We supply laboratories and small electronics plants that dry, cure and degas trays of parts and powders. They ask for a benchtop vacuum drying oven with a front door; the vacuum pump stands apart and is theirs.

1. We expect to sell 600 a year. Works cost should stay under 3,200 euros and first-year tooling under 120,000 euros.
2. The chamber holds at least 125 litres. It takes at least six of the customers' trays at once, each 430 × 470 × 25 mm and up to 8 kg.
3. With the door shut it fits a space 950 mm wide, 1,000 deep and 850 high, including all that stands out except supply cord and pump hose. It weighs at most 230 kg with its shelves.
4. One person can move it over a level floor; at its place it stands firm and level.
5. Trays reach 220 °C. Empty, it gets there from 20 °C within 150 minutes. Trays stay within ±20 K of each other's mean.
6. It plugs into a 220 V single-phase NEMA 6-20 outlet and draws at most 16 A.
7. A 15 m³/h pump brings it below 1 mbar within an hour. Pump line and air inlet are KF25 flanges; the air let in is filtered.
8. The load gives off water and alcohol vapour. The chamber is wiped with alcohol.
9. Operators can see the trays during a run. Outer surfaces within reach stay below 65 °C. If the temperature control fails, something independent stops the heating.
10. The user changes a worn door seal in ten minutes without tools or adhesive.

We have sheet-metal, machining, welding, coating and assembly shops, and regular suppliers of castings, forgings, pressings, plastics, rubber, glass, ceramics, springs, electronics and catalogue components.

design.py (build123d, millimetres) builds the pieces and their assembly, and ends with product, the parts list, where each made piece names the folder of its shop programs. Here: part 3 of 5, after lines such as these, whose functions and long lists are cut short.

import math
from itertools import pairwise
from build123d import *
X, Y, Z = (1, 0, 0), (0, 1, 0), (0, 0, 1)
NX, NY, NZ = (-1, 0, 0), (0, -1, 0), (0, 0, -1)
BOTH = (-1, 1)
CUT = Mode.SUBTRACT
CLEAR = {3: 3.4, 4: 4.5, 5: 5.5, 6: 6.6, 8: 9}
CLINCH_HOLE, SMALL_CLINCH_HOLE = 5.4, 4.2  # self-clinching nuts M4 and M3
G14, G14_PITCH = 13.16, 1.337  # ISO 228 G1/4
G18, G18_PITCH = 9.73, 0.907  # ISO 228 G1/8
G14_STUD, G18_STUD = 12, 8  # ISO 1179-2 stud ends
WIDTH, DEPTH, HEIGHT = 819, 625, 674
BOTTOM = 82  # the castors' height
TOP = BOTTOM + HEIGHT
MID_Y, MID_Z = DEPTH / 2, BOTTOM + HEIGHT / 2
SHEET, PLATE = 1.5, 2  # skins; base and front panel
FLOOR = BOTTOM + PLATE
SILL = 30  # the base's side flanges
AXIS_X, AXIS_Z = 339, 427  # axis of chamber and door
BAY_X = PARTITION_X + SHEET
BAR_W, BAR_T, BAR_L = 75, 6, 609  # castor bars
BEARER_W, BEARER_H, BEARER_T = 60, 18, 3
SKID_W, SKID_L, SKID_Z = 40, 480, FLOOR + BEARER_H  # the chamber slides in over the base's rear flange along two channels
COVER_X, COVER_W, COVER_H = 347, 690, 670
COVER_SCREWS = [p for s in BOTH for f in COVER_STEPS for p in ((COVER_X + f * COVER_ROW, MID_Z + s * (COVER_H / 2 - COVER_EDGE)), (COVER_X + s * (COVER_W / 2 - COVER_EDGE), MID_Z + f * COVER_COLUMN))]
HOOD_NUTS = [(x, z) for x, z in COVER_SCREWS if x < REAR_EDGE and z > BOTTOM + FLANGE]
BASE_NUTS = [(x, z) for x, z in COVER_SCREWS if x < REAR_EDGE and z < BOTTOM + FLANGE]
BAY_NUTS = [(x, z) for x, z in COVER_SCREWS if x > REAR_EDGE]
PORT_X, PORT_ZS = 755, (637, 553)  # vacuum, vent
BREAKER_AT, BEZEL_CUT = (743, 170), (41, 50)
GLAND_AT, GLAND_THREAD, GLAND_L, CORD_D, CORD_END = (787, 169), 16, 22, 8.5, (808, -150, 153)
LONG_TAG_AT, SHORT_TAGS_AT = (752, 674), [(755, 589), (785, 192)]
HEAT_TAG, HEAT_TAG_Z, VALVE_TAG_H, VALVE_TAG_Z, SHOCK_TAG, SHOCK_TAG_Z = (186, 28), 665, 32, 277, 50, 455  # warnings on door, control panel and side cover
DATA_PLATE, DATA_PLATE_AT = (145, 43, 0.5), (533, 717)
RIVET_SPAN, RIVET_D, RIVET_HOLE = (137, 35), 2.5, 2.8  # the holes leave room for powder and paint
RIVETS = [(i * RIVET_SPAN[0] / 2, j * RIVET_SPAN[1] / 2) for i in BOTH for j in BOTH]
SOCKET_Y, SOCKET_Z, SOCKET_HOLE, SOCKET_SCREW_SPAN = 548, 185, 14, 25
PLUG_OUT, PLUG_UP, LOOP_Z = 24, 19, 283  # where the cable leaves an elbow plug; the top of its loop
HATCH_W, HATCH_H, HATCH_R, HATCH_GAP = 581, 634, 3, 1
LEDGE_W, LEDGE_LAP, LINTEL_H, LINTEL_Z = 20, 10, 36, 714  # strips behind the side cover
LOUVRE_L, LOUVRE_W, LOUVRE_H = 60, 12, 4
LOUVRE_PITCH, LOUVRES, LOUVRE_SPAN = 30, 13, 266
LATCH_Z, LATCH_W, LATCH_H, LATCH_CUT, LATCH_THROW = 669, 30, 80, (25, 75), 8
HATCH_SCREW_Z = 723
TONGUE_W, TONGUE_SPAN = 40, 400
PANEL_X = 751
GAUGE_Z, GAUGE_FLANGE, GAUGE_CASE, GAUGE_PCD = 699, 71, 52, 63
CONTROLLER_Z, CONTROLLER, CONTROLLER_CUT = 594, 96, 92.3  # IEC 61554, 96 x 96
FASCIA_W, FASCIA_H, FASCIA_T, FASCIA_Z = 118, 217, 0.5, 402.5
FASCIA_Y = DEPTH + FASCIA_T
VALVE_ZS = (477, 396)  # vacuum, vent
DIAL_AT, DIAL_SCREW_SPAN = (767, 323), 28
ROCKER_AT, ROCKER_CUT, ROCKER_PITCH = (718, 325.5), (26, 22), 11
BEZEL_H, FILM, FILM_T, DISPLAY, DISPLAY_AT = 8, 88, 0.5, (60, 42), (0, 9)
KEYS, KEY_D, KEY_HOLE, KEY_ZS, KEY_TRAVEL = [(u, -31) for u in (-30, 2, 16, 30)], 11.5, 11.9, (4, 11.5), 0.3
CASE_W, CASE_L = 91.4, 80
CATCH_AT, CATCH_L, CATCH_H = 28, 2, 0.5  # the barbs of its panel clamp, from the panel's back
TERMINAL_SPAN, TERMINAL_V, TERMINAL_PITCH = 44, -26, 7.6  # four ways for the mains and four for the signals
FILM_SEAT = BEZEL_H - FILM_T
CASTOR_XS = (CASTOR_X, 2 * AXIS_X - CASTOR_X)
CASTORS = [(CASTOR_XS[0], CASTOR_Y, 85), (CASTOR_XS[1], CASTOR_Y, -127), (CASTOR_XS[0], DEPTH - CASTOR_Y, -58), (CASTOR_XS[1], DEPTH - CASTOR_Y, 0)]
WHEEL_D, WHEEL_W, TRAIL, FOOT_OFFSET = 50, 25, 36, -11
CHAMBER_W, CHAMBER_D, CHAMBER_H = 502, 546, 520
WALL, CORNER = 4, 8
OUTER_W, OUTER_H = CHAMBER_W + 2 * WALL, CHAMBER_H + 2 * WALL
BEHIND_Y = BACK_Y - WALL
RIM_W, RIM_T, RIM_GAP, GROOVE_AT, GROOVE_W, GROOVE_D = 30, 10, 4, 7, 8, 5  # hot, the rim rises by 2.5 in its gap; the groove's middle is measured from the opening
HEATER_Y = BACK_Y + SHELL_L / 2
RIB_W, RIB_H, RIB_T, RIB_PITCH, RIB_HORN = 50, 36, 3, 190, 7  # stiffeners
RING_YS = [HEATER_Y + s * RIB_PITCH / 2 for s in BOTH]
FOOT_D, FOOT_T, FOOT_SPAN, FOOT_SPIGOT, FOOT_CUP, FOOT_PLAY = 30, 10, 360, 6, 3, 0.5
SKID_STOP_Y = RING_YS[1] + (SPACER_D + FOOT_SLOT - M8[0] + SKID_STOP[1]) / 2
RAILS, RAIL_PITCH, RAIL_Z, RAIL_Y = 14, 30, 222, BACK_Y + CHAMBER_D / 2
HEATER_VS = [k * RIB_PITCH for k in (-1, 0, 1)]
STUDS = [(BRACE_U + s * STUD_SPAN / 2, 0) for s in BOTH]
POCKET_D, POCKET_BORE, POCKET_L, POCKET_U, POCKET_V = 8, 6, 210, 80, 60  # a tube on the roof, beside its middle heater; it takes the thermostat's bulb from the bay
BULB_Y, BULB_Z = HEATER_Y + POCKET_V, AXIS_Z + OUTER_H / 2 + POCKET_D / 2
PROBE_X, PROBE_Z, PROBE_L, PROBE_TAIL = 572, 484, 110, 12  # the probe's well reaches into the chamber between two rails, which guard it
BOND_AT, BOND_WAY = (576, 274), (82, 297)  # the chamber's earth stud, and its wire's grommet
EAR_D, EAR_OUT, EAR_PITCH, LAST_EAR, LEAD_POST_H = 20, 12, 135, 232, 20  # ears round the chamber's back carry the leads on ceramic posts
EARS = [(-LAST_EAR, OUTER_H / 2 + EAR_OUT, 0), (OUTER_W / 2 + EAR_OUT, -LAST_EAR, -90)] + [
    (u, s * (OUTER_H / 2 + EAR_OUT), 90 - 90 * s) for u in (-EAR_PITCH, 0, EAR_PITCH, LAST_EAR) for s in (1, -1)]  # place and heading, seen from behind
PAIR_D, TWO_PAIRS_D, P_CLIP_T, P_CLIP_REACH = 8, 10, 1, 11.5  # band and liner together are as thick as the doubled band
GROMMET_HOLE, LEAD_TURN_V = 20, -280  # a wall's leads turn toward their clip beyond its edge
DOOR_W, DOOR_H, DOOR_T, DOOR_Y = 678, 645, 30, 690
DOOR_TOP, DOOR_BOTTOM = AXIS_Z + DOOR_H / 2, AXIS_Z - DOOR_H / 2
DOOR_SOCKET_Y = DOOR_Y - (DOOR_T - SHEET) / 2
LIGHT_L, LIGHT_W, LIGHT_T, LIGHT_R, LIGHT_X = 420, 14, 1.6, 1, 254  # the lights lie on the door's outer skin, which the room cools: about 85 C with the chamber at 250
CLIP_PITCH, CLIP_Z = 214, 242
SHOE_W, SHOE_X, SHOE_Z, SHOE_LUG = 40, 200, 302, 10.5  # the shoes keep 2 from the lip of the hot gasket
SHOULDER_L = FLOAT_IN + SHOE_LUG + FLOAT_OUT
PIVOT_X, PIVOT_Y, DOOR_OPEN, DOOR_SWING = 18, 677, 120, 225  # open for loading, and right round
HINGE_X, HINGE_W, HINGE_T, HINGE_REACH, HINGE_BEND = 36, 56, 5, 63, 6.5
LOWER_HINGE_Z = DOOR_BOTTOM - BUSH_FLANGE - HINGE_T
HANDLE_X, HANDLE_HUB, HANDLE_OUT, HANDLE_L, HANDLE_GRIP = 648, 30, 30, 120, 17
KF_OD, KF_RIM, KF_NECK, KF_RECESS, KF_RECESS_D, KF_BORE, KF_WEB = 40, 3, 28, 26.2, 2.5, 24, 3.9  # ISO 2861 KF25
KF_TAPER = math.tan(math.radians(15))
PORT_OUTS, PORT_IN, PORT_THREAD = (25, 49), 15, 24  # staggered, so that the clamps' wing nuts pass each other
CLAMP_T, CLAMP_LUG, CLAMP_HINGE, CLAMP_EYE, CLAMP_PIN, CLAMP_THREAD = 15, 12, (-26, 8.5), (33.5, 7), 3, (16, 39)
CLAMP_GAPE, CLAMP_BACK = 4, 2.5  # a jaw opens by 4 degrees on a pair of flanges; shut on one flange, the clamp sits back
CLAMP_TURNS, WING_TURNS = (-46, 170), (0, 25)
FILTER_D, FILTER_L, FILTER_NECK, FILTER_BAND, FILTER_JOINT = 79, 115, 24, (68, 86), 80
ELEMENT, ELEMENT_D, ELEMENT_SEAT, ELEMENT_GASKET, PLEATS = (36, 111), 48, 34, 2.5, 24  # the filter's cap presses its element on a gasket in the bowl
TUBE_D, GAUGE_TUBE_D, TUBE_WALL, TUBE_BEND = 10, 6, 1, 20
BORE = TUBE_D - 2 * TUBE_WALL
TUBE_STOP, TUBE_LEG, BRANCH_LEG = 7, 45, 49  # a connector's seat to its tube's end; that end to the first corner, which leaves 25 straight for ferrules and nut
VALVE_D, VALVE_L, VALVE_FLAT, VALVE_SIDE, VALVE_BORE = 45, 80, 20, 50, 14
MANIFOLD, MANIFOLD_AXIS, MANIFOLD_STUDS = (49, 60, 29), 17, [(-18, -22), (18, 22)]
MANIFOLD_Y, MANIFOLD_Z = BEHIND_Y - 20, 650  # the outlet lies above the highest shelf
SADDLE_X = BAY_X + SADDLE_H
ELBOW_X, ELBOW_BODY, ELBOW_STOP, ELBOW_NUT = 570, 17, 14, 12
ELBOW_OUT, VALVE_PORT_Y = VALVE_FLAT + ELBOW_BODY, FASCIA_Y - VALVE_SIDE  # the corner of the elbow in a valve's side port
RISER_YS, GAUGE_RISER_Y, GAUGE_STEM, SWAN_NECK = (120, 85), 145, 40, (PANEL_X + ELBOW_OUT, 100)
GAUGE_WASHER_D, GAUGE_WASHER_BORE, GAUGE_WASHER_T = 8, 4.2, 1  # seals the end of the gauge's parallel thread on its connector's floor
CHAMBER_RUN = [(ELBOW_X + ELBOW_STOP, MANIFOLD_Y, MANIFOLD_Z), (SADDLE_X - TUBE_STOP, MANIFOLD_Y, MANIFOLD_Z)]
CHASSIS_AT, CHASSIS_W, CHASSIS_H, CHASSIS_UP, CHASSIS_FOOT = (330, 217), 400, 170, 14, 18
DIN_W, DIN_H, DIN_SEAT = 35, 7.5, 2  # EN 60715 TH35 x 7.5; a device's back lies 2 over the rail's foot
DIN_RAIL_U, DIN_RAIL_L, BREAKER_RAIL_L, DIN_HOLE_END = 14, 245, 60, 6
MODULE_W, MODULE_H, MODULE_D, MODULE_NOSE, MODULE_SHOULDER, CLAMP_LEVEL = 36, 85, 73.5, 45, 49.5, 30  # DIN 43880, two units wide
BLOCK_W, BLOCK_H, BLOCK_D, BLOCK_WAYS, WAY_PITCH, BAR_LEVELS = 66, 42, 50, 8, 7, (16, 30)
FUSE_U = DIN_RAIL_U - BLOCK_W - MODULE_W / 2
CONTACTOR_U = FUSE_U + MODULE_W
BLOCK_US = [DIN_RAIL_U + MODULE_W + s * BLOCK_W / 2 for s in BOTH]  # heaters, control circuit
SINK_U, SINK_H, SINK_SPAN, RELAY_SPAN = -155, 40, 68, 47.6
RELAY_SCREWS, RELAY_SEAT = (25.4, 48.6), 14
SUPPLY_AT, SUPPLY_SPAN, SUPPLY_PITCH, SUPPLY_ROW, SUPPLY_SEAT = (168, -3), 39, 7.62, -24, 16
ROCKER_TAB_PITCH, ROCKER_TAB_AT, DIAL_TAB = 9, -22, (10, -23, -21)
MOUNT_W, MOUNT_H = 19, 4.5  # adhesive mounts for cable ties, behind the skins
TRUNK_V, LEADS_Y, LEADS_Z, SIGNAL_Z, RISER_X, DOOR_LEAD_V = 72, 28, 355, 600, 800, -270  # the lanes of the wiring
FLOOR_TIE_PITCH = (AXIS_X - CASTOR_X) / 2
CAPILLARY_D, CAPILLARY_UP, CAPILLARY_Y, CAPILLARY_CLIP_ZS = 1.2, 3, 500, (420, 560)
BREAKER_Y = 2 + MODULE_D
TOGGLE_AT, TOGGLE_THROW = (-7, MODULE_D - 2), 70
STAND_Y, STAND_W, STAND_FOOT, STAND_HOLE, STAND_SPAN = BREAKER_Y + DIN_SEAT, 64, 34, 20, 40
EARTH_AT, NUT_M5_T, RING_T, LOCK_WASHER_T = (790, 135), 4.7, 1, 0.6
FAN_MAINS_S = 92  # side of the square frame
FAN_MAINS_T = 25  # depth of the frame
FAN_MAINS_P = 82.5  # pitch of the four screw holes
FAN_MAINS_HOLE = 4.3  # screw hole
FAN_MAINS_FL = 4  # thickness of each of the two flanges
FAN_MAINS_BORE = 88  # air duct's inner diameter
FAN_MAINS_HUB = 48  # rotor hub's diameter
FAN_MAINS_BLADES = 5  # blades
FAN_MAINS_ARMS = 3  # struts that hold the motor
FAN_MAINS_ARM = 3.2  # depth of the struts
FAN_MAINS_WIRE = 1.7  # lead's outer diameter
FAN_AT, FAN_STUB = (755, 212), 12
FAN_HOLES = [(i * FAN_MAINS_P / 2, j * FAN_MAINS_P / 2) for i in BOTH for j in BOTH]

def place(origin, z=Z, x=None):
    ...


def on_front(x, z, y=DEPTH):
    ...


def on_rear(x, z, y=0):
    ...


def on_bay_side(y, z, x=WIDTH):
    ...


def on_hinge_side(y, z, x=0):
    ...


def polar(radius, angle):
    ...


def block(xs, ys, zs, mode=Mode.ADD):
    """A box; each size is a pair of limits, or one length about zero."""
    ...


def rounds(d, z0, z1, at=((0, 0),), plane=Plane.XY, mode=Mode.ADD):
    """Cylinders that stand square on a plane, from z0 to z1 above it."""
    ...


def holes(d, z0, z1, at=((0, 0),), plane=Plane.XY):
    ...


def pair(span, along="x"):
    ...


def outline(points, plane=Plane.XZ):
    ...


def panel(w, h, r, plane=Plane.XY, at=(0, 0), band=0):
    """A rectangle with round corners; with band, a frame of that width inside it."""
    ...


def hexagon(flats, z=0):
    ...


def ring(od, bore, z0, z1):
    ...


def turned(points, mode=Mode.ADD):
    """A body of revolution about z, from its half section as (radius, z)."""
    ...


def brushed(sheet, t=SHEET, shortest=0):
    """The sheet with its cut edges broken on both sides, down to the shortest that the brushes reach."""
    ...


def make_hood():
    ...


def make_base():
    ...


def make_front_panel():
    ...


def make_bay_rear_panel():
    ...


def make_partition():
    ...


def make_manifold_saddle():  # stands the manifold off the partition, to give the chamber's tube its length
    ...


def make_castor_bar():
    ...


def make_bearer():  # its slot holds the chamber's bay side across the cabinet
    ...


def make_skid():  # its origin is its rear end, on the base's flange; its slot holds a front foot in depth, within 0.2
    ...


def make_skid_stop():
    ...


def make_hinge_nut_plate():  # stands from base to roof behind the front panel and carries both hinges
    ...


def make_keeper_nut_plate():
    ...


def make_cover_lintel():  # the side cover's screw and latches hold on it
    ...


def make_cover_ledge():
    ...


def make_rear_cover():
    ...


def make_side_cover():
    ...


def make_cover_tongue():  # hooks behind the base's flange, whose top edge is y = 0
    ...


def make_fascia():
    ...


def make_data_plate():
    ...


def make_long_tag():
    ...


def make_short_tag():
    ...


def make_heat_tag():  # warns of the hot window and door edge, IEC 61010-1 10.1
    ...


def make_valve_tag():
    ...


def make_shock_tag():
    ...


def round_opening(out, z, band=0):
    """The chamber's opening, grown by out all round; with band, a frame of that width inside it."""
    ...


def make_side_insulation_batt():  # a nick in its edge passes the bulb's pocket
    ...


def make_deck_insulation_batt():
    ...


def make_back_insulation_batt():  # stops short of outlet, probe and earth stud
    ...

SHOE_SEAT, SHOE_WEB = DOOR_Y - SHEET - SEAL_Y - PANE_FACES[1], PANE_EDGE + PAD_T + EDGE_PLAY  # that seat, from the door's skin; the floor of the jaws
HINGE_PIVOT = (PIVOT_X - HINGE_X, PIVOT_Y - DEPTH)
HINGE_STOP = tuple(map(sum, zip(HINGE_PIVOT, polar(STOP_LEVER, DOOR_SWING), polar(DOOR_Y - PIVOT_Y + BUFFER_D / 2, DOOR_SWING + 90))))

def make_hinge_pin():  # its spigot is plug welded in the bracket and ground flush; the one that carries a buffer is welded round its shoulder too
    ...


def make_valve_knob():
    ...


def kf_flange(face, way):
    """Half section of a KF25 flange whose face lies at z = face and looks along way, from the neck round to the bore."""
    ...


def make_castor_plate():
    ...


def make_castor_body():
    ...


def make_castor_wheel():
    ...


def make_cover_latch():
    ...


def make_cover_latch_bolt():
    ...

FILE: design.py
def make_chamber_tube():  # the hot chamber's outlet moves 2.7 aside and 0.2 along it: a range of 230 MPa in the convolutions, which they bear without end
    length, bore, cuff, crest, wall, pitch, count = math.dist(*CHAMBER_RUN), BORE / 2, TUBE_D / 2, 7, 0.2, 3, 28
    middles = [length / 2 + pitch * (k - (count - 1) / 2) for k in range(count)]

    def skin(root, top, half):
        return [(r, z + s * half) for z in middles for r, s in ((root, -1), (top, -1), (top, 1), (root, 1))]

    outside, inside = skin(bore + wall, crest, pitch / 4 + wall / 2), skin(bore, crest - wall, pitch / 4 - wall / 2)
    with BuildPart() as hose:
        turned([(bore, 0), (cuff, 0), (cuff, outside[0][1]), *outside[1:-1], (cuff, outside[-1][1]), (cuff, length), (bore, length), *inside[::-1]])
    return hose.part


def make_gauge_connector():
    with BuildPart() as body:
        extrude(hexagon(14, -8), 14)
        rounds(11, 6, 10)
        extrude(hexagon(14, 10), 12)
        holes(G18, -8, GAUGE_WASHER_T)
        holes(GAUGE_TUBE_D - 2 * TUBE_WALL, 0, TUBE_STOP)
        holes(GAUGE_TUBE_D, TUBE_STOP, 22)
    return body.part


def elbow_body():
    """The body of a twin-ferrule elbow, with its nut along z."""
    Box(ELBOW_BODY, ELBOW_BODY, ELBOW_BODY)
    rounds(15, 0, ELBOW_BODY)
    extrude(hexagon(19, ELBOW_BODY), ELBOW_NUT)


def elbow_bores(leg):
    holes(BORE + 0.5, -5, leg, plane=Plane.YZ)
    holes(BORE, 0, ELBOW_STOP)
    holes(TUBE_D, ELBOW_STOP, ELBOW_BODY + ELBOW_NUT)


def make_weld_elbow():
    leg = BEHIND_Y - MANIFOLD_Y
    with BuildPart() as elbow:
        elbow_body()
        rounds(16, 0, leg, plane=Plane.YZ)
        rounds(11.8, leg, leg + WALL, plane=Plane.YZ)
        elbow_bores(leg + WALL)
    return elbow.part


def make_valve_elbow():
    with BuildPart() as elbow:
        elbow_body()
        rounds(G14, 0, ELBOW_BODY + G14_STUD, plane=Plane.YZ)
        with BuildSketch(Plane.YZ.offset(ELBOW_BODY)):  # lock nut
            RegularPolygon(19 / 2, 6, major_radius=False)
        extrude(amount=-6)
        elbow_bores(ELBOW_BODY + G14_STUD)
    return elbow.part


def make_centring_ring():  # ISO 2861 KF25
    with BuildPart() as carrier:
        Cylinder(13, 8)
        Cylinder(KF_NECK / 2, KF_WEB)
        Hole(KF_BORE / 2)
    return carrier.part


def make_centring_ring_seal():
    with BuildPart() as seal:
        Torus(KF_NECK / 2 + 2.5, 2.5)
    return seal.part


def jaw_opened(angle):
    return Pos(*CLAMP_HINGE) * Rot(0, 0, angle) * Pos(*CLAMP_HINGE).inverse()


def make_clamp_half():  # ISO 2861 KF25
    flank = [(r, KF_WEB / 2 + KF_RIM + KF_TAPER * (KF_OD / 2 - r)) for r in (16.2, 22)]
    half, heel, tip = [(0, CLAMP_T), (flank[0][0], CLAMP_T), *flank], CLAMP_HINGE[0] - 5.5, CLAMP_EYE[0] + 5.5
    with BuildPart() as groove:
        revolve(outline(half + [(r, -z) for r, z in half[::-1]]), Axis.Z)
    with BuildPart() as jaw:
        with BuildSketch() as side:
            Circle(27)
            Polygon((heel, 0), (tip, 0), (tip, CLAMP_LUG), (0, CLAMP_LUG), (0, 20), (heel, 13), align=None)
            with Locations((0, 0.2)):
                Rectangle(2 * tip, tip, align=(Align.CENTER, Align.MAX), mode=CUT)
            for corner, radius in (((heel, 0), 3), ((heel, 13), 5.5), ((-22, 15), 12), ((24, CLAMP_LUG), 3), ((tip, CLAMP_LUG), 1.5)):
                fillet(side.vertices().sort_by_distance(corner)[0], radius)
        extrude(amount=CLAMP_T / 2, both=True)
        fillet([e for e in jaw.edges().filter_by(Plane.XY) if e.center().Y > 0.5], 1)
        with Locations(jaw_opened(-CLAMP_GAPE)):
            add(groove.part, mode=CUT)
        for xs in ((-40, CLAMP_HINGE[0] + 3), (27, 40)):
            block(xs, 40, 5, CUT)
        holes(CLAMP_PIN, -CLAMP_T, CLAMP_T, [CLAMP_HINGE, CLAMP_EYE])
    return jaw.part


def make_clamp_link():
    x, y = CLAMP_HINGE
    with BuildPart() as link:
        with BuildSketch():
            with Locations((x - 1, 0)):
                SlotCenterToCenter(2 * y, 7, rotation=90)
        extrude(amount=2.5, both=True)
        holes(CLAMP_PIN, -2.5, 2.5, [(x, s * y) for s in BOTH])
    return link.part


def make_clamp_bolt():
    with BuildPart() as bolt:
        rounds(8, -2.5, 2.5, plane=Plane.XZ)
        rounds(4.8, 0, CLAMP_THREAD[0])
        rounds(5, *CLAMP_THREAD)
        holes(CLAMP_PIN, -2.5, 2.5, plane=Plane.XZ)
    return bolt.part


def make_clamp_wing_nut():
    wing = [(3, 3), (7, 7), (15, 21), (8.5, 24), (3, 12.5)]
    with BuildPart() as nut:
        with BuildSketch(Plane.XZ) as wings:
            Polygon(*wing, *[(-u, z) for u, z in wing[::-1]], align=None)
            fillet([v for v in wings.vertices() if abs(v.X) > 5], 2.5)
        extrude(amount=1.2, both=True)
        turned([(0, 0), (4.7, 0), (4, 12.5), (3.5, 13), (0, 13)])
        holes(5, 0, 13)
    return nut.part


def make_filter_flange():  # ISO 2861 KF25
    with BuildPart() as flange:
        revolve(outline([*kf_flange(0, -1), (KF_BORE / 2, FILTER_NECK), (17, FILTER_NECK), (17, 9), (16, 8), (KF_NECK / 2, 8)]), Axis.Z)
    return flange.part


def make_filter_bowl():
    r, bore, shoulder = FILTER_D / 2, KF_BORE / 2, (26, FILTER_NECK)
    with BuildPart() as bowl:
        with BuildSketch(Plane.XZ) as half:
            Polygon((bore, FILTER_NECK), shoulder, (r - 1.5, FILTER_BAND[0]), (r, FILTER_BAND[0]), (r, FILTER_JOINT), (34, FILTER_JOINT), (34, FILTER_BAND[0]), (25, ELEMENT_SEAT), (bore, ELEMENT_SEAT), align=None)
            fillet(half.vertices().sort_by_distance(shoulder)[0], 5)
        revolve(axis=Axis.Z)
        with Locations((0, 0, FILTER_JOINT)), PolarLocations(r - 3, 8):  # air inlets under the cap's rim
            Box(12, 24, 2, mode=CUT)
    return bowl.part


def make_filter_cap():
    r, crown = FILTER_D / 2, (35.5, FILTER_L)
    with BuildPart() as cap:
        with BuildSketch(Plane.XZ) as half:
            Polygon((34, FILTER_JOINT), (r, FILTER_JOINT), (r, FILTER_BAND[1] - 1), (r - 2.5, FILTER_BAND[1]), crown, (0, FILTER_L), (0, ELEMENT[1]), (31, ELEMENT[1]), align=None)
            fillet(half.vertices().sort_by_distance(crown)[0], 6)
        revolve(axis=Axis.Z)
    return cap.part


def make_filter_element():  # the air passes the pleats from outside
    low, high = ELEMENT
    with BuildPart() as element:
        with BuildSketch(Plane.XY.offset(low)):
            for inset, mode in ((1, Mode.ADD), (3, CUT)):
                Polygon(*[polar(ELEMENT_D / 2 - inset - 7 * (k % 2), 180 * k / PLEATS) for k in range(2 * PLEATS)], align=None, mode=mode)
        extrude(amount=high - low)
        for ends in ((low, low + 4), (high - 4, high)):
            rounds(ELEMENT_D, *ends)
        holes(KF_BORE, low, low + 4)
    return element.part


def make_gauge():
    with BuildPart() as case:
        revolve(outline([(0, -24), (GAUGE_CASE / 2 - 2, -24), (GAUGE_CASE / 2, -22), (GAUGE_CASE / 2, 0), (GAUGE_FLANGE / 2, 0), (GAUGE_FLANGE / 2, 1.5),
                         (28, 1.5), (28, 7), (26, 9), (24, 9), (24, 1), (0, 1)]), Axis.Z)
        block(14, 14, (9 - GAUGE_STEM, -24))
        rounds(G18, -GAUGE_STEM, -24)
        holes(3, -GAUGE_STEM, -26)
        holes(CLEAR[3], 0, 1.5, [polar(GAUGE_PCD / 2, 90 + 120 * k) for k in range(3)])
    return case.part

def make_gauge_dial():
    with BuildPart() as dial:
        rounds(48, 1, 2)
        with Locations((0, 0, 2)):
            with PolarLocations(21, 31, -45, 270, endpoint=True):
                Box(3, 0.4, 0.6, mode=CUT)
            with PolarLocations(20, 7, -45, 270, endpoint=True):
                Box(5, 0.8, 0.6, mode=CUT)
        holes(2.1, 1, 2)
    return dial.part


def make_gauge_pointer():
    with BuildPart() as pointer:
        extrude(outline([(-8, -1.5), (20, -0.3), (20, 0.3), (-8, 1.5)], Plane.XY.offset(3)), 0.6)
        rounds(5, 2, 4)
        rounds(2, 1, 2)
    return pointer.part


def make_controller():
    with BuildPart() as case:
        extrude(panel(CONTROLLER, CONTROLLER, 3), BEZEL_H)
        chamfer(case.edges().group_by(Axis.Z)[-1], 2)
        extrude(panel(CASE_W, CASE_W, 2), -CASE_L)
        extrude(panel(FILM, FILM, 1, Plane.XY.offset(FILM_SEAT)), FILM_T, mode=CUT)
        holes(KEY_HOLE, KEY_ZS[0] - KEY_TRAVEL, FILM_SEAT, KEYS)
        with Locations(*[(u, TERMINAL_V, -CASE_L) for u, _ in pair(TERMINAL_SPAN)]), GridLocations(TERMINAL_PITCH, 0, 4, 1):  # spring clamps
            Box(4.5, 4.5, 20, mode=CUT)
        with Locations(*[(0, s * CASE_W / 2, -PLATE - CATCH_AT) for s in BOTH]):  # grooves for the clamp's barbs
            block(CASE_W / 2 + 1, 2 * CATCH_H + 0.2, (0, CATCH_L + 0.5), CUT)
        with Locations((0, 20, -CASE_L)), GridLocations(6, 16, 9, 2):  # vents
            Box(2.5, 12, 4, mode=CUT)
    return case.part


def make_controller_face():
    with BuildPart() as film:
        extrude(panel(FILM, FILM, 1), FILM_T)
        extrude(panel(*DISPLAY, 1, at=DISPLAY_AT), FILM_T, mode=CUT)
        holes(KEY_HOLE, 0, FILM_T, KEYS)
    return film.part


def make_controller_key():
    with BuildPart() as key:
        rounds(KEY_D, *KEY_ZS)
        fillet(key.edges().group_by(Axis.Z)[-1], 0.8)
    return key.part


def make_controller_clamp():  # slides over the case up to the panel's back, where its tongues catch
    with BuildPart() as frame:
        block(CASE_W + 3.4, CASE_W + 3.4, (-10, 0))
        block(CASE_W / 2, CASE_W + 2.8, (-CATCH_AT, 0))
        block(CASE_W + 0.2, CASE_W + 0.2, (CATCH_L - CATCH_AT, 0), CUT)
        block(CASE_W, CASE_W - 2 * CATCH_H, (-CATCH_AT, 0), CUT)
    return frame.part


def make_thermostat():
    with BuildPart() as body:
        extrude(panel(44, 36, 3), -27)
        rounds(24, -30, -27)
        with Locations(*[(s * DIAL_TAB[0], *DIAL_TAB[1:]) for s in BOTH]):  # push-on tabs 6.3
            Box(6.3, 10, 0.8)
        holes(4, -6.5, 0, pair(DIAL_SCREW_SPAN))
        holes(6.1, -4, 0)
    return body.part


def make_thermostat_spindle():
    with BuildPart() as spindle:
        rounds(6, -4, 18)
        block(6, (1.6, 3), (7, 18), CUT)
    return spindle.part


def make_thermostat_knob():
    with BuildPart() as knob:
        revolve(outline([(0, 6), (18.3, 6), (18.3, 3), (19.5, 3), (19.5, 7.5), (13, 7.5), (12, 20), (11, 21), (0, 21)]), Axis.Z)
        with Locations((0, 0, 7.5)), PolarLocations(16.5, 11, -45, 270, endpoint=True):
            Box(4, 0.8, 0.8, mode=CUT)
        holes(3, 9, 21, [polar(13.3, 30 * k) for k in range(12)])
        holes(6, 6, 18)
        block(6, (1.6, 3), (7, 18))
    return knob.part


def make_twin_switch():
    w, h = ROCKER_CUT[0] - 0.2, ROCKER_CUT[1] - 0.2
    grip = -PLATE - FASCIA_T
    with BuildPart() as case:
        extrude(panel(w + 4, h + 4, 1.5), 2)
        block(w, h, (-18, 0))
        for s in BOTH:
            extrude(outline([(s * w / 2, grip), (s * (w / 2 + 0.6), grip), (s * w / 2, -9)]), 4, both=True)  # catches
            block(21, (s * 1.2, s * 9.8), (-5, 2), CUT)
        with Locations((0, 0, ROCKER_TAB_AT)), GridLocations(ROCKER_TAB_PITCH, ROCKER_PITCH, 3, 2):  # push-on tabs 4.8: line, load and lamp
            Box(0.8, 4.8, 8)
    return case.part


def make_rocker():
    with BuildPart() as rocker:
        extrude(outline([(-9.5, -1), (9.5, -1), (9.5, 6.5), (0, 4), (-9.5, 3)]), 4.1, both=True)
        rounds(2, -4.3, 4.3, [(0, 0.5)], Plane.XZ)
    return rocker.part


def rail_device(width, height, shoulder, nose, depth):
    """A case for the 35 mm rail, which runs along x."""
    with BuildPart() as case:
        block(width, height, (0, shoulder))
        block(width, nose, (0, depth))
        block(width, DIN_W - 3, (0, DIN_H - DIN_SEAT), CUT)
        block(width, DIN_W + 0.2, (DIN_H - DIN_SEAT - 1.1, DIN_H - DIN_SEAT), CUT)
    return case.part


def rail_module(clamps):
    """A modular device with so many screw clamps above and below."""
    case, pitch = rail_device(MODULE_W, MODULE_H, MODULE_SHOULDER, MODULE_NOSE, MODULE_D), MODULE_W / clamps
    with BuildPart() as module:
        add(case)
        with Locations((0, 0, CLAMP_LEVEL)), GridLocations(pitch, MODULE_H, clamps, 2):
            Box(min(9, pitch - 1.5), 16, 8, mode=CUT)
        with Locations((0, 0, MODULE_SHOULDER)), GridLocations(pitch, MODULE_H - 22, clamps, 2):
            Hole(3, 6)
    return module.part


def make_distribution_block():
    case = rail_device(BLOCK_W, BLOCK_H, BLOCK_D - 8, BLOCK_H - 10, BLOCK_D)
    with BuildPart() as bars:
        add(case)
        for level, s in zip(BAR_LEVELS, BOTH):
            with Locations(Plane.XZ * Pos(0, level)), GridLocations(WAY_PITCH, 0, BLOCK_WAYS, 1):
                Hole(2.7)
            with Locations((0, s * 8, BLOCK_D)), GridLocations(WAY_PITCH, 0, BLOCK_WAYS, 1):
                Hole(2.7, BLOCK_D - BAR_LEVELS[1] - 8)
    return bars.part


def make_breaker():
    case, (v, z) = rail_module(2), TOGGLE_AT
    with BuildPart() as breaker:
        add(case)
        rounds(13, -MODULE_W / 2, MODULE_W / 2, [TOGGLE_AT], Plane.YZ)  # cheeks beside the toggles
        for s in BOTH:
            block((s * 3.9, s * 14.1), (v - 7.5, v + 7.5), (z - 7, z + 7), CUT)
        block(0.4, MODULE_NOSE, (MODULE_D - 0.4, z + 7), CUT)  # seam between the poles
        with Locations((0, 11, MODULE_D)), GridLocations(MODULE_W / 2, 0, 2, 1):  # windows of the contact indicators
            Box(3.5, 2.5, 6, mode=CUT)
    return breaker.part


def make_breaker_toggle():  # drawn in the middle of its throw, about its pivot
    with BuildPart() as toggle:
        for s in BOTH:
            rounds(14, s * 4, s * 14, plane=Plane.YZ)
            block((s * 4, s * 14), 4, (0, 13))
        extrude(panel(6, 6, 1.5, Plane.YZ, (0, 13)), 16.5, both=True)
    return toggle.part


def make_breaker_bezel():
    w, h = BEZEL_CUT[0] - 0.2, BEZEL_CUT[1] - 0.2
    with BuildPart() as bezel:
        extrude(panel(46, 54, 1), 2)
        block(w, h, (-8, 0))
        for s in BOTH:  # catches
            extrude(outline([(s * w / 2, -SHEET), (s * (w / 2 + 0.6), -SHEET), (s * w / 2, -7)]), 6, both=True)
        block(MODULE_W + 0.4, MODULE_NOSE + 0.4, (-8, 2), CUT)
        chamfer(bezel.faces().sort_by(Axis.Z)[-1].inner_wires()[0].edges(), 2.5)
    return bezel.part


def din_rail(length):
    with BuildPart() as rail:
        block(length, 27, (0, DIN_H))
        block(length, DIN_W, (DIN_H - 1, DIN_H))
        block(length, 25, (1, DIN_H), CUT)
        holes(CLEAR[4], 0, 1, pair(length - 2 * DIN_HOLE_END))
    return rail.part


def make_heat_sink():
    with BuildPart() as sink:
        block(50, 80, (SINK_H - 8, SINK_H))
        with Locations((0, 0, SINK_H / 2)), GridLocations(9.6, 0, 6, 1):
            Box(2, 80, SINK_H)
        for s in BOTH:
            block((s * 24, s * 40), 80, (0, 3))
        holes(CLEAR[4], 0, 3, pair(SINK_SPAN))
        holes(4, SINK_H - 8, SINK_H, pair(RELAY_SPAN, "y"))
    return sink.part


def make_solid_state_relay():
    with BuildPart() as relay:
        extrude(panel(45, 60, 2), 23)
        holes(CLEAR[4], 0, 3, pair(RELAY_SPAN, "y"))
        for s in BOTH:
            block(10, (s * 18.5, s * 30), (3, 23), CUT)
        with Locations((0, 0, RELAY_SEAT + 5)), GridLocations(RELAY_SCREWS[0], 52, 2, 2):
            Box(11, 16, 10, mode=CUT)
        with Locations((0, 0, RELAY_SEAT + 1.5)), GridLocations(*RELAY_SCREWS, 2, 2):  # terminal screws
            Cylinder(4, 3)
    return relay.part


def make_light_supply():
    with BuildPart() as supply:
        block(51, 62.5, (0, 28))
        block(51, (SUPPLY_ROW - 8, SUPPLY_ROW + 7), (SUPPLY_SEAT, 28), CUT)
        with Locations((0, SUPPLY_ROW, SUPPLY_SEAT + 1)), GridLocations(SUPPLY_PITCH, 0, 5, 1):  # terminal screws
            Cylinder(2.8, 2)
        with Locations((0, 7, 28)), GridLocations(6, 6, 7, 7):  # holes of the cage
            Hole(2, 3)
        holes(3, 0, 4, pair(SUPPLY_SPAN, "y"))
    return supply.part


def make_fan_mains_frame():
    with BuildPart() as frame:
        with BuildSketch(Plane.XY, Plane.XY.offset(FAN_MAINS_T - FAN_MAINS_FL)):
            RectangleRounded(FAN_MAINS_S, FAN_MAINS_S, (FAN_MAINS_S - FAN_MAINS_P) * 0.42)
        extrude(amount=FAN_MAINS_FL)
        with Locations((0, 0, FAN_MAINS_T / 2)):
            Cylinder(FAN_MAINS_S / 2 - 0.2, FAN_MAINS_T)
            Cylinder(FAN_MAINS_BORE / 2, FAN_MAINS_T, mode=Mode.SUBTRACT)
        with Locations((0, 0, FAN_MAINS_ARM / 2)):
            Cylinder(FAN_MAINS_HUB / 2, FAN_MAINS_ARM)  # motor's base
        reach = (FAN_MAINS_BORE + 1 - FAN_MAINS_HUB) / 2 + 1
        for k in range(FAN_MAINS_ARMS):
            with Locations(Location((0, 0, 0), (0, 0, 360 / FAN_MAINS_ARMS * k - 90)) * Location((FAN_MAINS_HUB / 2 - 1 + reach / 2, 0, FAN_MAINS_ARM / 2))):
                Box(reach, 2 * FAN_MAINS_WIRE + 1.4, FAN_MAINS_ARM)
        with Locations(*[(x, y, FAN_MAINS_T / 2) for x in (-FAN_MAINS_P / 2, FAN_MAINS_P / 2) for y in (-FAN_MAINS_P / 2, FAN_MAINS_P / 2)]):
            Cylinder(FAN_MAINS_HOLE / 2, FAN_MAINS_T, mode=Mode.SUBTRACT)
        with Locations((0, -FAN_MAINS_HUB / 2 + 1 - FAN_MAINS_S / 2, FAN_MAINS_WIRE / 2)):
            Box(2 * FAN_MAINS_WIRE + 0.1, FAN_MAINS_S, FAN_MAINS_WIRE + 0.1, mode=Mode.SUBTRACT)  # the leads' channel, out through the flange
    return frame.part


def make_fan_mains_rotor():
    low, high = FAN_MAINS_ARM + 0.4, FAN_MAINS_T - 0.5
    tall, tip = high - low - 0.8, FAN_MAINS_BORE / 2 - 0.012 * FAN_MAINS_S - 0.1
    with BuildPart() as blade:
        for r, lean in ((FAN_MAINS_HUB / 2 - 0.6, 48), (tip + 2, 28)):
            c, s = math.cos(math.radians(lean)), math.sin(math.radians(lean))
            half = tall / s / 2 * 0.94
            with BuildSketch(Plane((r, 0, (low + high) / 2), (0, c, s), (1, 0, 0))):
                with BuildLine():
                    ThreePointArc((-half, 0), (0, half * 0.14 + 0.5 + FAN_MAINS_S / 150), (half, 0))
                    ThreePointArc((half, 0), (0, half * 0.14), (-half, 0))
                make_face()
        loft()
        with Locations((0, 0, (low + high) / 2)):
            Cylinder(tip, high - low, mode=Mode.INTERSECT)
    with BuildPart() as rotor:
        with Locations((0, 0, (low + high) / 2)):
            Cylinder(FAN_MAINS_HUB / 2, high - low)
        fillet(rotor.edges().group_by(Axis.Z)[-1], FAN_MAINS_HUB * 0.04)
        for k in range(FAN_MAINS_BLADES):
            add(blade.part.rotate(Axis.Z, 360 / FAN_MAINS_BLADES * k))
    return rotor.part


def make_fan_mains_leads():
    start, end = -FAN_MAINS_HUB / 2 + 0.9, -FAN_MAINS_S / 2 - 12
    with BuildPart() as leads:
        with Locations(*[Location((x, (start + end) / 2, FAN_MAINS_WIRE / 2), (90, 0, 0)) for x in (-FAN_MAINS_WIRE / 2, FAN_MAINS_WIRE / 2)]):
            Cylinder(FAN_MAINS_WIRE / 2 - 0.02, start - end)
    return leads.part


def make_rim_tape():  # fills the gap between the hot rim and the front panel, and keeps the lagging's fibres in
    with BuildPart() as tape:
        extrude(round_opening(RIM_W + RIM_GAP, 0, RIM_GAP), 6)
    return tape.part


def make_tie_mount():
    with BuildPart() as mount:
        extrude(panel(MOUNT_W, MOUNT_W, 2), 1.5)
        block(8, 8, (0, MOUNT_H))
        for size in ((4, 8), (8, 4)):
            block(*size, (1.5, MOUNT_H - 1.3), CUT)
    return mount.part


def make_capillary_clip():
    with BuildPart() as clip:
        extrude(panel(13, 13, 2), 1.5)
        block(4, 8, (0, CAPILLARY_UP + 1.5))
        holes(CAPILLARY_D + 0.2, -4, 4, [(0, CAPILLARY_UP)], Plane.XZ)
        block(0.7 * CAPILLARY_D, 8, (CAPILLARY_UP, CAPILLARY_UP + 1.5), CUT)
    return clip.part


def p_clip(d):
    """A lined band round a bundle of d that runs along x, beside the stud."""
    loop = [(P_CLIP_REACH, P_CLIP_T + d / 2)]
    with BuildPart() as clip:
        rounds(12, 0, P_CLIP_T)
        block(12, (0, P_CLIP_REACH), (0, P_CLIP_T))
        rounds(d + 2 * P_CLIP_T, -6, 6, loop, Plane.YZ)
        holes(d, -6, 6, loop, Plane.YZ)
        holes(4.3, 0, P_CLIP_T)
    return clip.part


def make_cord_gland():
    with BuildPart() as gland:
        revolve(outline([(0, -8), (GLAND_THREAD / 2, -8), (GLAND_THREAD / 2, 0), (12.5, 0), (12.5, 2), (9, 2), (9, 8), (10, 8), (10, 17), (9, 20), (6.5, GLAND_L), (0, GLAND_L)]), Axis.Z)
        extrude(hexagon(22, 2), 4)
        extrude(hexagon(21, 8), 7)
        holes(CORD_D, -8, GLAND_L)
    return gland.part


def make_light_socket():
    with BuildPart() as socket:
        rounds(31, 0, 1.5)
        rounds(15, 0, 9)
        rounds(SOCKET_HOLE - 0.4, -7, 0)
        holes(CLEAR[3], 0, 1.5, pair(SOCKET_SCREW_SPAN, "y"))
    return socket.part


def make_light_plug():
    up = Plane((0, 0, PLUG_OUT), x_dir=X, z_dir=Y)
    with BuildPart() as plug:
        block(13, (-7, 11), (PLUG_OUT - 6.5, PLUG_OUT + 6.5))
        fillet(plug.edges(), 2)
        revolve(outline([(7.5, 4.5), (9, 4.5), (9, 10), (8, 11), (6, 11), (6, 14), (4.8, 15), (4.8, PLUG_OUT), (0, PLUG_OUT), (0, 9), (7.5, 9)]), Axis.Z)
        rounds(8.5, 10, PLUG_UP, plane=up)
        block(16, (13.5, PLUG_UP - 1), (PLUG_OUT - 3, PLUG_OUT + 3))  # cable clamp
        rounds(3.5, PLUG_OUT - 4.5, PLUG_OUT + 4.5, [(u, 15.75) for u, _ in pair(12)])
    return plug.part


# Standard parts

def pan_screw(d, length, head, height):
    with BuildPart() as screw:
        rounds(head, 0, height)
        fillet(screw.edges().group_by(Axis.Z)[-1], 0.7 * height)
        rounds(d, -length, 0)
        for w, h in ((head / 2, d / 5), (d / 5, head / 2)):
            block(w, h, (height / 2, height), CUT)
    return screw.part


def hex_bolt(d, length, flats, height):
    with BuildPart() as bolt:
        extrude(hexagon(flats), height)
        rounds(d, -length, 0)
    return bolt.part


def hex_nut(d, flats, height):
    with BuildPart() as nut:
        extrude(hexagon(flats), height)
        holes(d, 0, height)
    return nut.part


def pin(d, length):
    with BuildPart() as dowel:
        rounds(d, 0, length)
    return dowel.part


def spring_pin(d, length):
    with BuildPart() as coil:
        rounds(d, 0, length)
        chamfer(coil.edges().filter_by(GeomType.CIRCLE), d / 10)
        holes(d / 2, 0, length)
    return coil.part


def weld_stud(d, length, head):
    with BuildPart() as stud:
        rounds(head, 0, 1)
        rounds(d, 0, length)
    return stud.part


def make_heater_nut():
    with BuildPart() as nut:
        rounds(9.5, 0, LOCK_WASHER_T)
        extrude(hexagon(8, LOCK_WASHER_T), 4)
        holes(5, 0, LOCK_WASHER_T + 4)
    return nut.part


def lock_washer(od, bore):
    with BuildPart() as washer:
        add(ring(od, bore, 0, LOCK_WASHER_T))
        with PolarLocations(od / 2, 12):
            Box(2.4, 0.5, 2 * LOCK_WASHER_T, mode=CUT)
    return washer.part


def self_clinching_nut(thread, hole, d, h):
    with BuildPart() as nut:
        rounds(d, 0, h)
        rounds(hole, -0.9, 0)
        holes(thread, -0.9, h)
    return nut.part


def make_shoulder_screw():
    with BuildPart() as screw:
        rounds(13, 0, 5.5)
        rounds(8, -SHOULDER_L, 0)
        rounds(6, -SHOULDER_L - 11, 0)
        extrude(hexagon(4, 2.5), 3, mode=CUT)
    return screw.part


def make_plate_rivet():
    grip = DATA_PLATE[2] + SHEET
    with BuildPart() as rivet:
        with BuildSketch(Plane.XZ):
            with BuildLine():
                RadiusArc((0, 1.5), (2.2, 0), 2.36)
                Polyline((2.2, 0), (RIVET_D / 2, 0), (RIVET_D / 2, -grip / 2), (0, -grip / 2), (0, 1.5))
            make_face()
        revolve(axis=Axis.Z)
        mirror(about=Plane.XY.offset(-grip / 2))
    return rivet.part


def grommet(bore):  # its membrane closes round the leads and keeps the hot air out of the bay
    r = GROMMET_HOLE / 2
    with BuildPart() as rubber:
        turned([(bore / 2, 2), (r + 2.5, 2), (r + 2.5, 0), (r, 0), (r, -SHEET), (r + 1, -SHEET), (r - 0.5, -SHEET - 3), (7, -SHEET - 3), (7, 1), (bore / 2, 1)])
    return rubber.part


def make_stem_seal():
    with BuildPart() as seal:
        Torus(6.5, 1)
    return seal.part


# Words for the product's description

def copies(name, last, first=1):
    return [f"{name}-{k}" for k in range(first, last + 1)]


def joined(names, other, how):
    return [[name, other, how] for name in names]


def point(location, x=0, y=0, z=0):
    return [round(v, 3) for v in (location * Pos(x, y, z)).position]


def way(location, x=0, y=0, z=1):
    return [round(v, 4) for v in (location * Pos(x, y, z)).position - location.position]


def put(names, side=None, travel=30, **more):
    step = {"put": [names] if isinstance(names, str) else list(names), **more}
    return {**step, "from": list(side), "travel": travel} if side else step


def group(name, *steps):
    return {"group": name, "steps": list(steps)}


def thread(male, d, pitch, z0, z1, at=(0, 0)):
    return {"male": male, "d": d, "pitch": pitch, "from": [*at, z0], "to": [*at, z1]}


def made(material, finish, *names, **more):
    return {name: {"folder": name.lower().replace(" ", "_"), "material": material, "finish": finish, **more} for name in names}


def bought(name, material, finish, grams, *threads):
    return {"bought": name, "material": material, "finish": finish, "grams": grams, **({"threads": list(threads)} if threads else {})}


def unit(name, parts):
    return {piece: bought(name, *data) for piece, data in parts.items()}


def terminals(on, by, where, out, pins, **more):
    """Wire ends of one kind on the copy that stands at where; the pins' places and the way out are in its own coordinates."""
    middle = sum((Vector(p) for p in pins.values()), Vector()) / len(pins)
    return {"on": on, "by": by, "at": point(where, *middle), "out": way(where, *out), "pins": {name: point(where, *p) for name, p in pins.items()}, **more}


def row(names, pitch, y, z):
    """Pins in a row along x, about its middle; a dash is a place that stays free."""
    names = names.split()
    return {name: ((k - (len(names) - 1) / 2) * pitch, y, z) for k, name in enumerate(names) if name != "-"}


def module_clamps(on, where, side, names):
    return terminals(on, "ferrule", where, (0, side, 0), row(names, MODULE_W / len(names.split()), side * (MODULE_H / 2 - 5), CLAMP_LEVEL))


def block_ways(on, where, side, back, front, **more):
    """Ways of a distribution block: A1 to A8 on its back bar, B1 to B8 on its front bar."""
    pins = {f"{bar}{k}": ((k - (BLOCK_WAYS + 1) / 2) * WAY_PITCH, side * (BLOCK_H / 2 - 4), level) for bar, ways, level in zip("AB", (back, front), BAR_LEVELS) for k in ways}
    return terminals(on, "ferrule", where, (0, side, 0), pins, **more)


def breakout(at, along):
    return {"at": list(at), "along": list(along)}


def run(start, length, end, *points, **more):
    return {"via": [start, length, *map(list, points), end], **more}


def joint(name, kind, on, at, axis, **more):
    return {"name": name, "type": kind, "on": on, "moves": name, "at": list(at), "axis": list(axis), **more}


if __name__ == "__main__":
    datum = Location()
    over = Rot(180, 0, 0)
    half_turn, quarter_turn = Rot(0, 0, 180), Rot(0, 0, 90)

    castors = [Location((x, y, 0), (0, 0, heading)) for x, y, heading in CASTORS]
    latches = [on_bay_side(MID_Y + u, LATCH_Z) for u, _ in pair(LOUVRE_SPAN)]
    data_plate = on_hinge_side(*DATA_PLATE_AT)
    cover_holes = [on_rear(x, z, -SHEET) for x, z in COVER_SCREWS] + [on_bay_side(MID_Y, HATCH_SCREW_Z)]
    bonded = cover_holes[-3:]  # serrated washers earth the covers through their paint

    sides = [place((AXIS_X + s * OUTER_W / 2, HEATER_Y, AXIS_Z), (s, 0, 0), (0, 0, -s)) for s in BOTH]
    decks = [place((AXIS_X, HEATER_Y, AXIS_Z + s * OUTER_H / 2), (0, 0, s), (s, 0, 0)) for s in BOTH]
    back_wall = on_rear(AXIS_X, AXIS_Z, BEHIND_Y)
    walls = [*sides, *decks, back_wall]  # hinge side, bay side, floor, roof, back
    heaters = [wall * Pos(0, v) for wall in walls for v in HEATER_VS]
    heater_studs = [heater * Pos(u, v) for heater in heaters for u, v in STUDS]
    ribs = [wall * Pos(0, v, RIB_H) * over for wall in walls for _, v in pair(RIB_PITCH, "y")]
    rails = [Pos(AXIS_X, RAIL_Y, RAIL_Z + k * RAIL_PITCH) * turn * Pos(-CHAMBER_W / 2, 0) for turn in (datum, half_turn) for k in range(RAILS)]
    lead_posts = [back_wall * Location((u, v, 0), (0, 0, heading)) for u, v, heading in EARS]
    lead_clips = [post * Pos(0, 0, LEAD_POST_H) for post in lead_posts]
    bond = on_rear(*BOND_AT, BEHIND_Y)
    bond_ring = bond * Pos(0, 0, 1 + NUT_M5_T)
    well, pocket = on_rear(PROBE_X, PROBE_Z, BEHIND_Y), on_bay_side(BULB_Y, BULB_Z, AXIS_X + POCKET_U)
    capillary_clips = [on_bay_side(CAPILLARY_Y, z, BAY_X) for z in CAPILLARY_CLIP_ZS] + [on_bay_side((CAPILLARY_Y + BULB_Y) / 2, BULB_Z, BAY_X) * quarter_turn]

    valves = [on_front(PANEL_X, VALVE_ZS[0], FASCIA_Y), on_front(PANEL_X, VALVE_ZS[1], FASCIA_Y) * quarter_turn]
    elbows = [place(point(valve, 0, ELBOW_OUT, -VALVE_SIDE), mouth, way(valve, *NY)) for valve, mouth in zip(valves, (X, Z))]
    ports = [on_rear(PORT_X, z) for z in PORT_ZS]
    rings = [port * Location((0, 0, out + KF_WEB / 2), (0, 0, turn)) for port, out, turn in zip(ports, PORT_OUTS, CLAMP_TURNS)]
    clamps = [rings[0] * Pos(0, 0, -CLAMP_BACK), rings[1]]
    jaws, clamp_pins, clamp_bolts, wing_nuts = [], [], [], []
    for clamp, gape, turn in zip(clamps, (0, CLAMP_GAPE), WING_TURNS):
        eye_jaw, nut_jaw = clamp * jaw_opened(gape), clamp * over * jaw_opened(gape)
        eye = (nut_jaw.inverse() * eye_jaw * Pos(*CLAMP_EYE)).position
        jaws += [eye_jaw, nut_jaw]
        clamp_pins += [eye_jaw * Pos(*CLAMP_HINGE), nut_jaw * Pos(*CLAMP_HINGE), eye_jaw * Pos(*CLAMP_EYE)]
        clamp_bolts += [nut_jaw * Location(eye, (-90, 0, 0))]
        wing_nuts += [nut_jaw * Location((eye.X, CLAMP_LUG, 0), (-90, 0, turn))]
    inlet = ports[1] * Pos(0, 0, PORT_OUTS[1] + KF_WEB)
    manifold = on_bay_side(MANIFOLD_Y, MANIFOLD_Z, SADDLE_X)
    connectors = [manifold * over, *[manifold * Location((0, s * MANIFOLD[1] / 2, MANIFOLD_AXIS), (-90 * s, 0, 0)) for s in (1, -1)],
                  *[valve * Pos(0, 0, -VALVE_L) * over for valve in valves], *[port * Pos(0, 0, -PORT_IN) * over for port in ports]]
    gauge = on_front(PANEL_X, GAUGE_Z)
    gauge_holes = [gauge * Pos(*polar(GAUGE_PCD / 2, 90 + 120 * k)) for k in range(3)]

    controller = on_front(PANEL_X, CONTROLLER_Z)
    keys = [controller * Pos(u, v) for u, v in KEYS]
    fan = Pos(*FAN_AT, FLOOR + FAN_MAINS_T) * over
    fan_seats = [Pos(*FAN_AT, FLOOR + FAN_MAINS_FL) * Pos(u, v) for u, v in FAN_HOLES]
    dial = on_front(*DIAL_AT, DEPTH - PLATE)
    switch = on_front(*ROCKER_AT, FASCIA_Y)
    rockers = [switch * Pos(0, s * ROCKER_PITCH / 2) for s in (1, -1)]
    breaker = on_rear(*BREAKER_AT, BREAKER_Y)
    breaker_rail = on_rear(*BREAKER_AT, STAND_Y)
    stand = Pos(BREAKER_AT[0], STAND_Y, FLOOR)
    stand_holes = [stand * Pos(u, STAND_HOLE) for u, _ in pair(STAND_SPAN)]
    chassis = on_bay_side(*CHASSIS_AT, BAY_X + CHASSIS_UP)
    relay, supply = chassis * Pos(SINK_U, 0, SINK_H), chassis * Pos(*SUPPLY_AT)
    fuses, contactor, heater_block, control_block = [chassis * Pos(u, 0, DIN_SEAT) for u in (FUSE_U, CONTACTOR_U, *BLOCK_US)]
    gland = on_rear(*GLAND_AT)
    sockets = [on_hinge_side(y, SOCKET_Z) for y in (SOCKET_Y, DOOR_SOCKET_Y)]
    socket_holes = [socket * Pos(u, v) for socket in sockets for u, v in pair(SOCKET_SCREW_SPAN, "y")]

    door = Pos(AXIS_X, DOOR_Y, AXIS_Z)
    skin = on_rear(AXIS_X, AXIS_Z, DOOR_Y - SHEET)  # the inside of the door's face
    clips = [skin * turn * Pos(k * CLIP_PITCH, CLIP_Z) for turn in (datum, half_turn) for k in (-1, 0, 1)]
    posts = [skin * turn * Pos(s * SHOE_X, SHOE_Z) for turn in (datum, half_turn) for s in BOTH]
    shoes = [post * Pos(0, 0, SHOE_SEAT) for post in posts]
    lights = [skin * Pos(s * LIGHT_X, 0) * quarter_turn for s in BOTH]
    lower_pivot, upper_pivot = Pos(PIVOT_X, PIVOT_Y, DOOR_BOTTOM), Pos(PIVOT_X, PIVOT_Y, DOOR_TOP) * over
    brackets = [Pos(HINGE_X, DEPTH, z) for z in (LOWER_HINGE_Z, TOP)]
    pivots, door_stops = [[bracket * Pos(*at) * turn for bracket, turn in zip(brackets, (datum, over))] for at in (HINGE_PIVOT, HINGE_STOP)]
    handle = on_front(HANDLE_X, AXIS_Z, DOOR_Y)

    # Tie mounts, each with the panel that it sticks to; the bundle runs along its x
    lanes = {
        "riser": ("Front panel-1", [on_rear(730, 225, DEPTH - PLATE), *[on_rear(RISER_X, z, DEPTH - PLATE) * quarter_turn for z in (280, 395, 510)]]),
        "panel": ("Controller-1", [controller * place((-TERMINAL_SPAN / 2, -CASE_W / 2, MOUNT_W - CASE_L), NY, NZ)]),
        "cord": ("Base-1", [Pos(EARTH_AT[0] + 5, 90, FLOOR) * quarter_turn]),
        "floor": ("Base-1", [Pos(AXIS_X + k * FLOOR_TIE_PITCH, SOCKET_Y, FLOOR) for k in (1, 0, -1)]),
        **{lane: (bar, [Pos(AXIS_X + 2 * s * FLOOR_TIE_PITCH, SOCKET_Y, FLOOR + BAR_T)]) for lane, bar, s in zip(("exit", "entry"), copies("Castor bar", 2), BOTH)},
        "door": ("Door pan-1", [skin * Pos(u, DOOR_LEAD_V) for u in (-285, -165, -45, 75, 195)]),
    }
    mounts = {f"{lane}{k}": (sheet, where) for lane, (sheet, places) in lanes.items() for k, where in enumerate(places, 1)}

    def mounts_on(*names):
        """The tie mounts on these panels or lanes."""
        return [f"Tie mount-{k}" for k, (name, (sheet, _)) in enumerate(mounts.items(), 1) if sheet in names or name[:-1] in names]

    def each(places, piece):
        return [where * piece for where in places]

    screw_m3, screw_m4, washer_m4 = pan_screw(3, 5, 5.6, 2.4), pan_screw(4, 8, 8, 3.1), lock_washer(8, 4.3)
    clinch_nut, small_clinch_nut = self_clinching_nut(4, CLINCH_HOLE, 7.9, 2), self_clinching_nut(3, SMALL_CLINCH_HOLE, 6.3, 1.5)
    nut_m4, nut_m5 = hex_nut(4, 7, 3.2), hex_nut(5, 8, NUT_M5_T)
    valve_knob, hinge_pin = make_valve_knob(), make_hinge_pin()
    side_batt, deck_batt, back_batt = make_side_insulation_batt(), make_deck_insulation_batt(), make_back_insulation_batt()

    assembly = Compound(children=[
        datum * brushed(make_base(), PLATE),  # Base-1
        datum * brushed(make_hood()),  # Hood-1
        datum * brushed(make_front_panel(), PLATE),  # Front panel-1
        datum * brushed(make_bay_rear_panel()),  # Bay rear panel-1
        datum * make_partition(),  # Partition-1

        manifold * make_manifold_saddle(),  # Manifold saddle-1
        *each([Pos(x, MID_Y, FLOOR) for x in CASTOR_XS], make_castor_bar()),  # Castor bar
        *each([Pos(AXIS_X, y, SKID_Z) * over for y in RING_YS], make_bearer()),  # Bearer
        *each([Pos(AXIS_X + u, PLATE, SKID_Z) for u, _ in pair(FOOT_SPAN)], make_skid()),  # Skid
        *each([Pos(AXIS_X + u, SKID_STOP_Y, SKID_Z + BEARER_T) for u, _ in pair(FOOT_SPAN)], make_skid_stop()),  # Skid stop
        datum * make_hinge_nut_plate(),  # Hinge nut plate-1
        on_rear(HANDLE_X, AXIS_Z, DEPTH - PLATE) * make_keeper_nut_plate(),  # Keeper nut plate-1
        on_hinge_side(MID_Y, LINTEL_Z + LINTEL_H / 2, WIDTH - SHEET) * make_cover_lintel(),  # Cover lintel-1
        *each([on_hinge_side(MID_Y + u, MID_Z, WIDTH - SHEET) for u, _ in pair(HATCH_W)], make_cover_ledge()),  # Cover ledge
        *each([on_front(x, z, SHEET) for x, z in HOOD_NUTS], clinch_nut),  # Hood nut
        *each([on_front(x, z, PLATE) for x, z in BASE_NUTS], clinch_nut),  # Base nut
        *each([on_front(x, z, SHEET) for x, z in BAY_NUTS], clinch_nut),  # Bay nut
        on_hinge_side(MID_Y, HATCH_SCREW_Z, WIDTH - 2 * SHEET) * clinch_nut,  # Lintel nut-1
        on_rear(COVER_X, MID_Z) * brushed(make_rear_cover()),  # Rear cover-1
        *each(cover_holes[:-len(bonded)] + [hole * Pos(0, 0, LOCK_WASHER_T) for hole in bonded], screw_m4),  # Cover screw
        *each(bonded, washer_m4),  # Cover washer
        on_bay_side(MID_Y, MID_Z) * brushed(make_side_cover(), shortest=LOUVRE_H),  # Side cover-1
        *each([on_bay_side(MID_Y + u, BOTTOM + SILL, WIDTH - SHEET) for u, _ in pair(TONGUE_SPAN)], make_cover_tongue()),  # Cover tongue
        *each(latches, make_cover_latch()),  # Cover latch
        *each(latches, make_cover_latch_bolt()),  # Cover latch bolt
        on_front(PANEL_X, FASCIA_Z) * make_fascia(),  # Fascia-1
        data_plate * brushed(make_data_plate(), DATA_PLATE[2]),  # Data plate-1
        *each([data_plate * Pos(u, v, DATA_PLATE[2]) for u, v in RIVETS], make_plate_rivet()),  # Plate rivet
        on_rear(*LONG_TAG_AT) * make_long_tag(),  # Long tag-1
        *each([on_rear(*at) for at in SHORT_TAGS_AT], make_short_tag()),  # Short tag
        on_front(AXIS_X, HEAT_TAG_Z, DOOR_Y) * make_heat_tag(),  # Heat tag-1
        on_front(PANEL_X, VALVE_TAG_Z) * make_valve_tag(),  # Valve tag-1
        on_bay_side(MID_Y, SHOCK_TAG_Z) * make_shock_tag(),  # Shock tag-1

        *each([Pos(x, y) for x, y, _ in CASTORS], make_castor_plate()),  # Castor plate
        *each(castors, make_castor_body()),  # Castor body
        *each([c * Location((TRAIL, 0, WHEEL_D / 2), (90, 0, 0)) for c in castors], make_castor_wheel()),  # Castor wheel
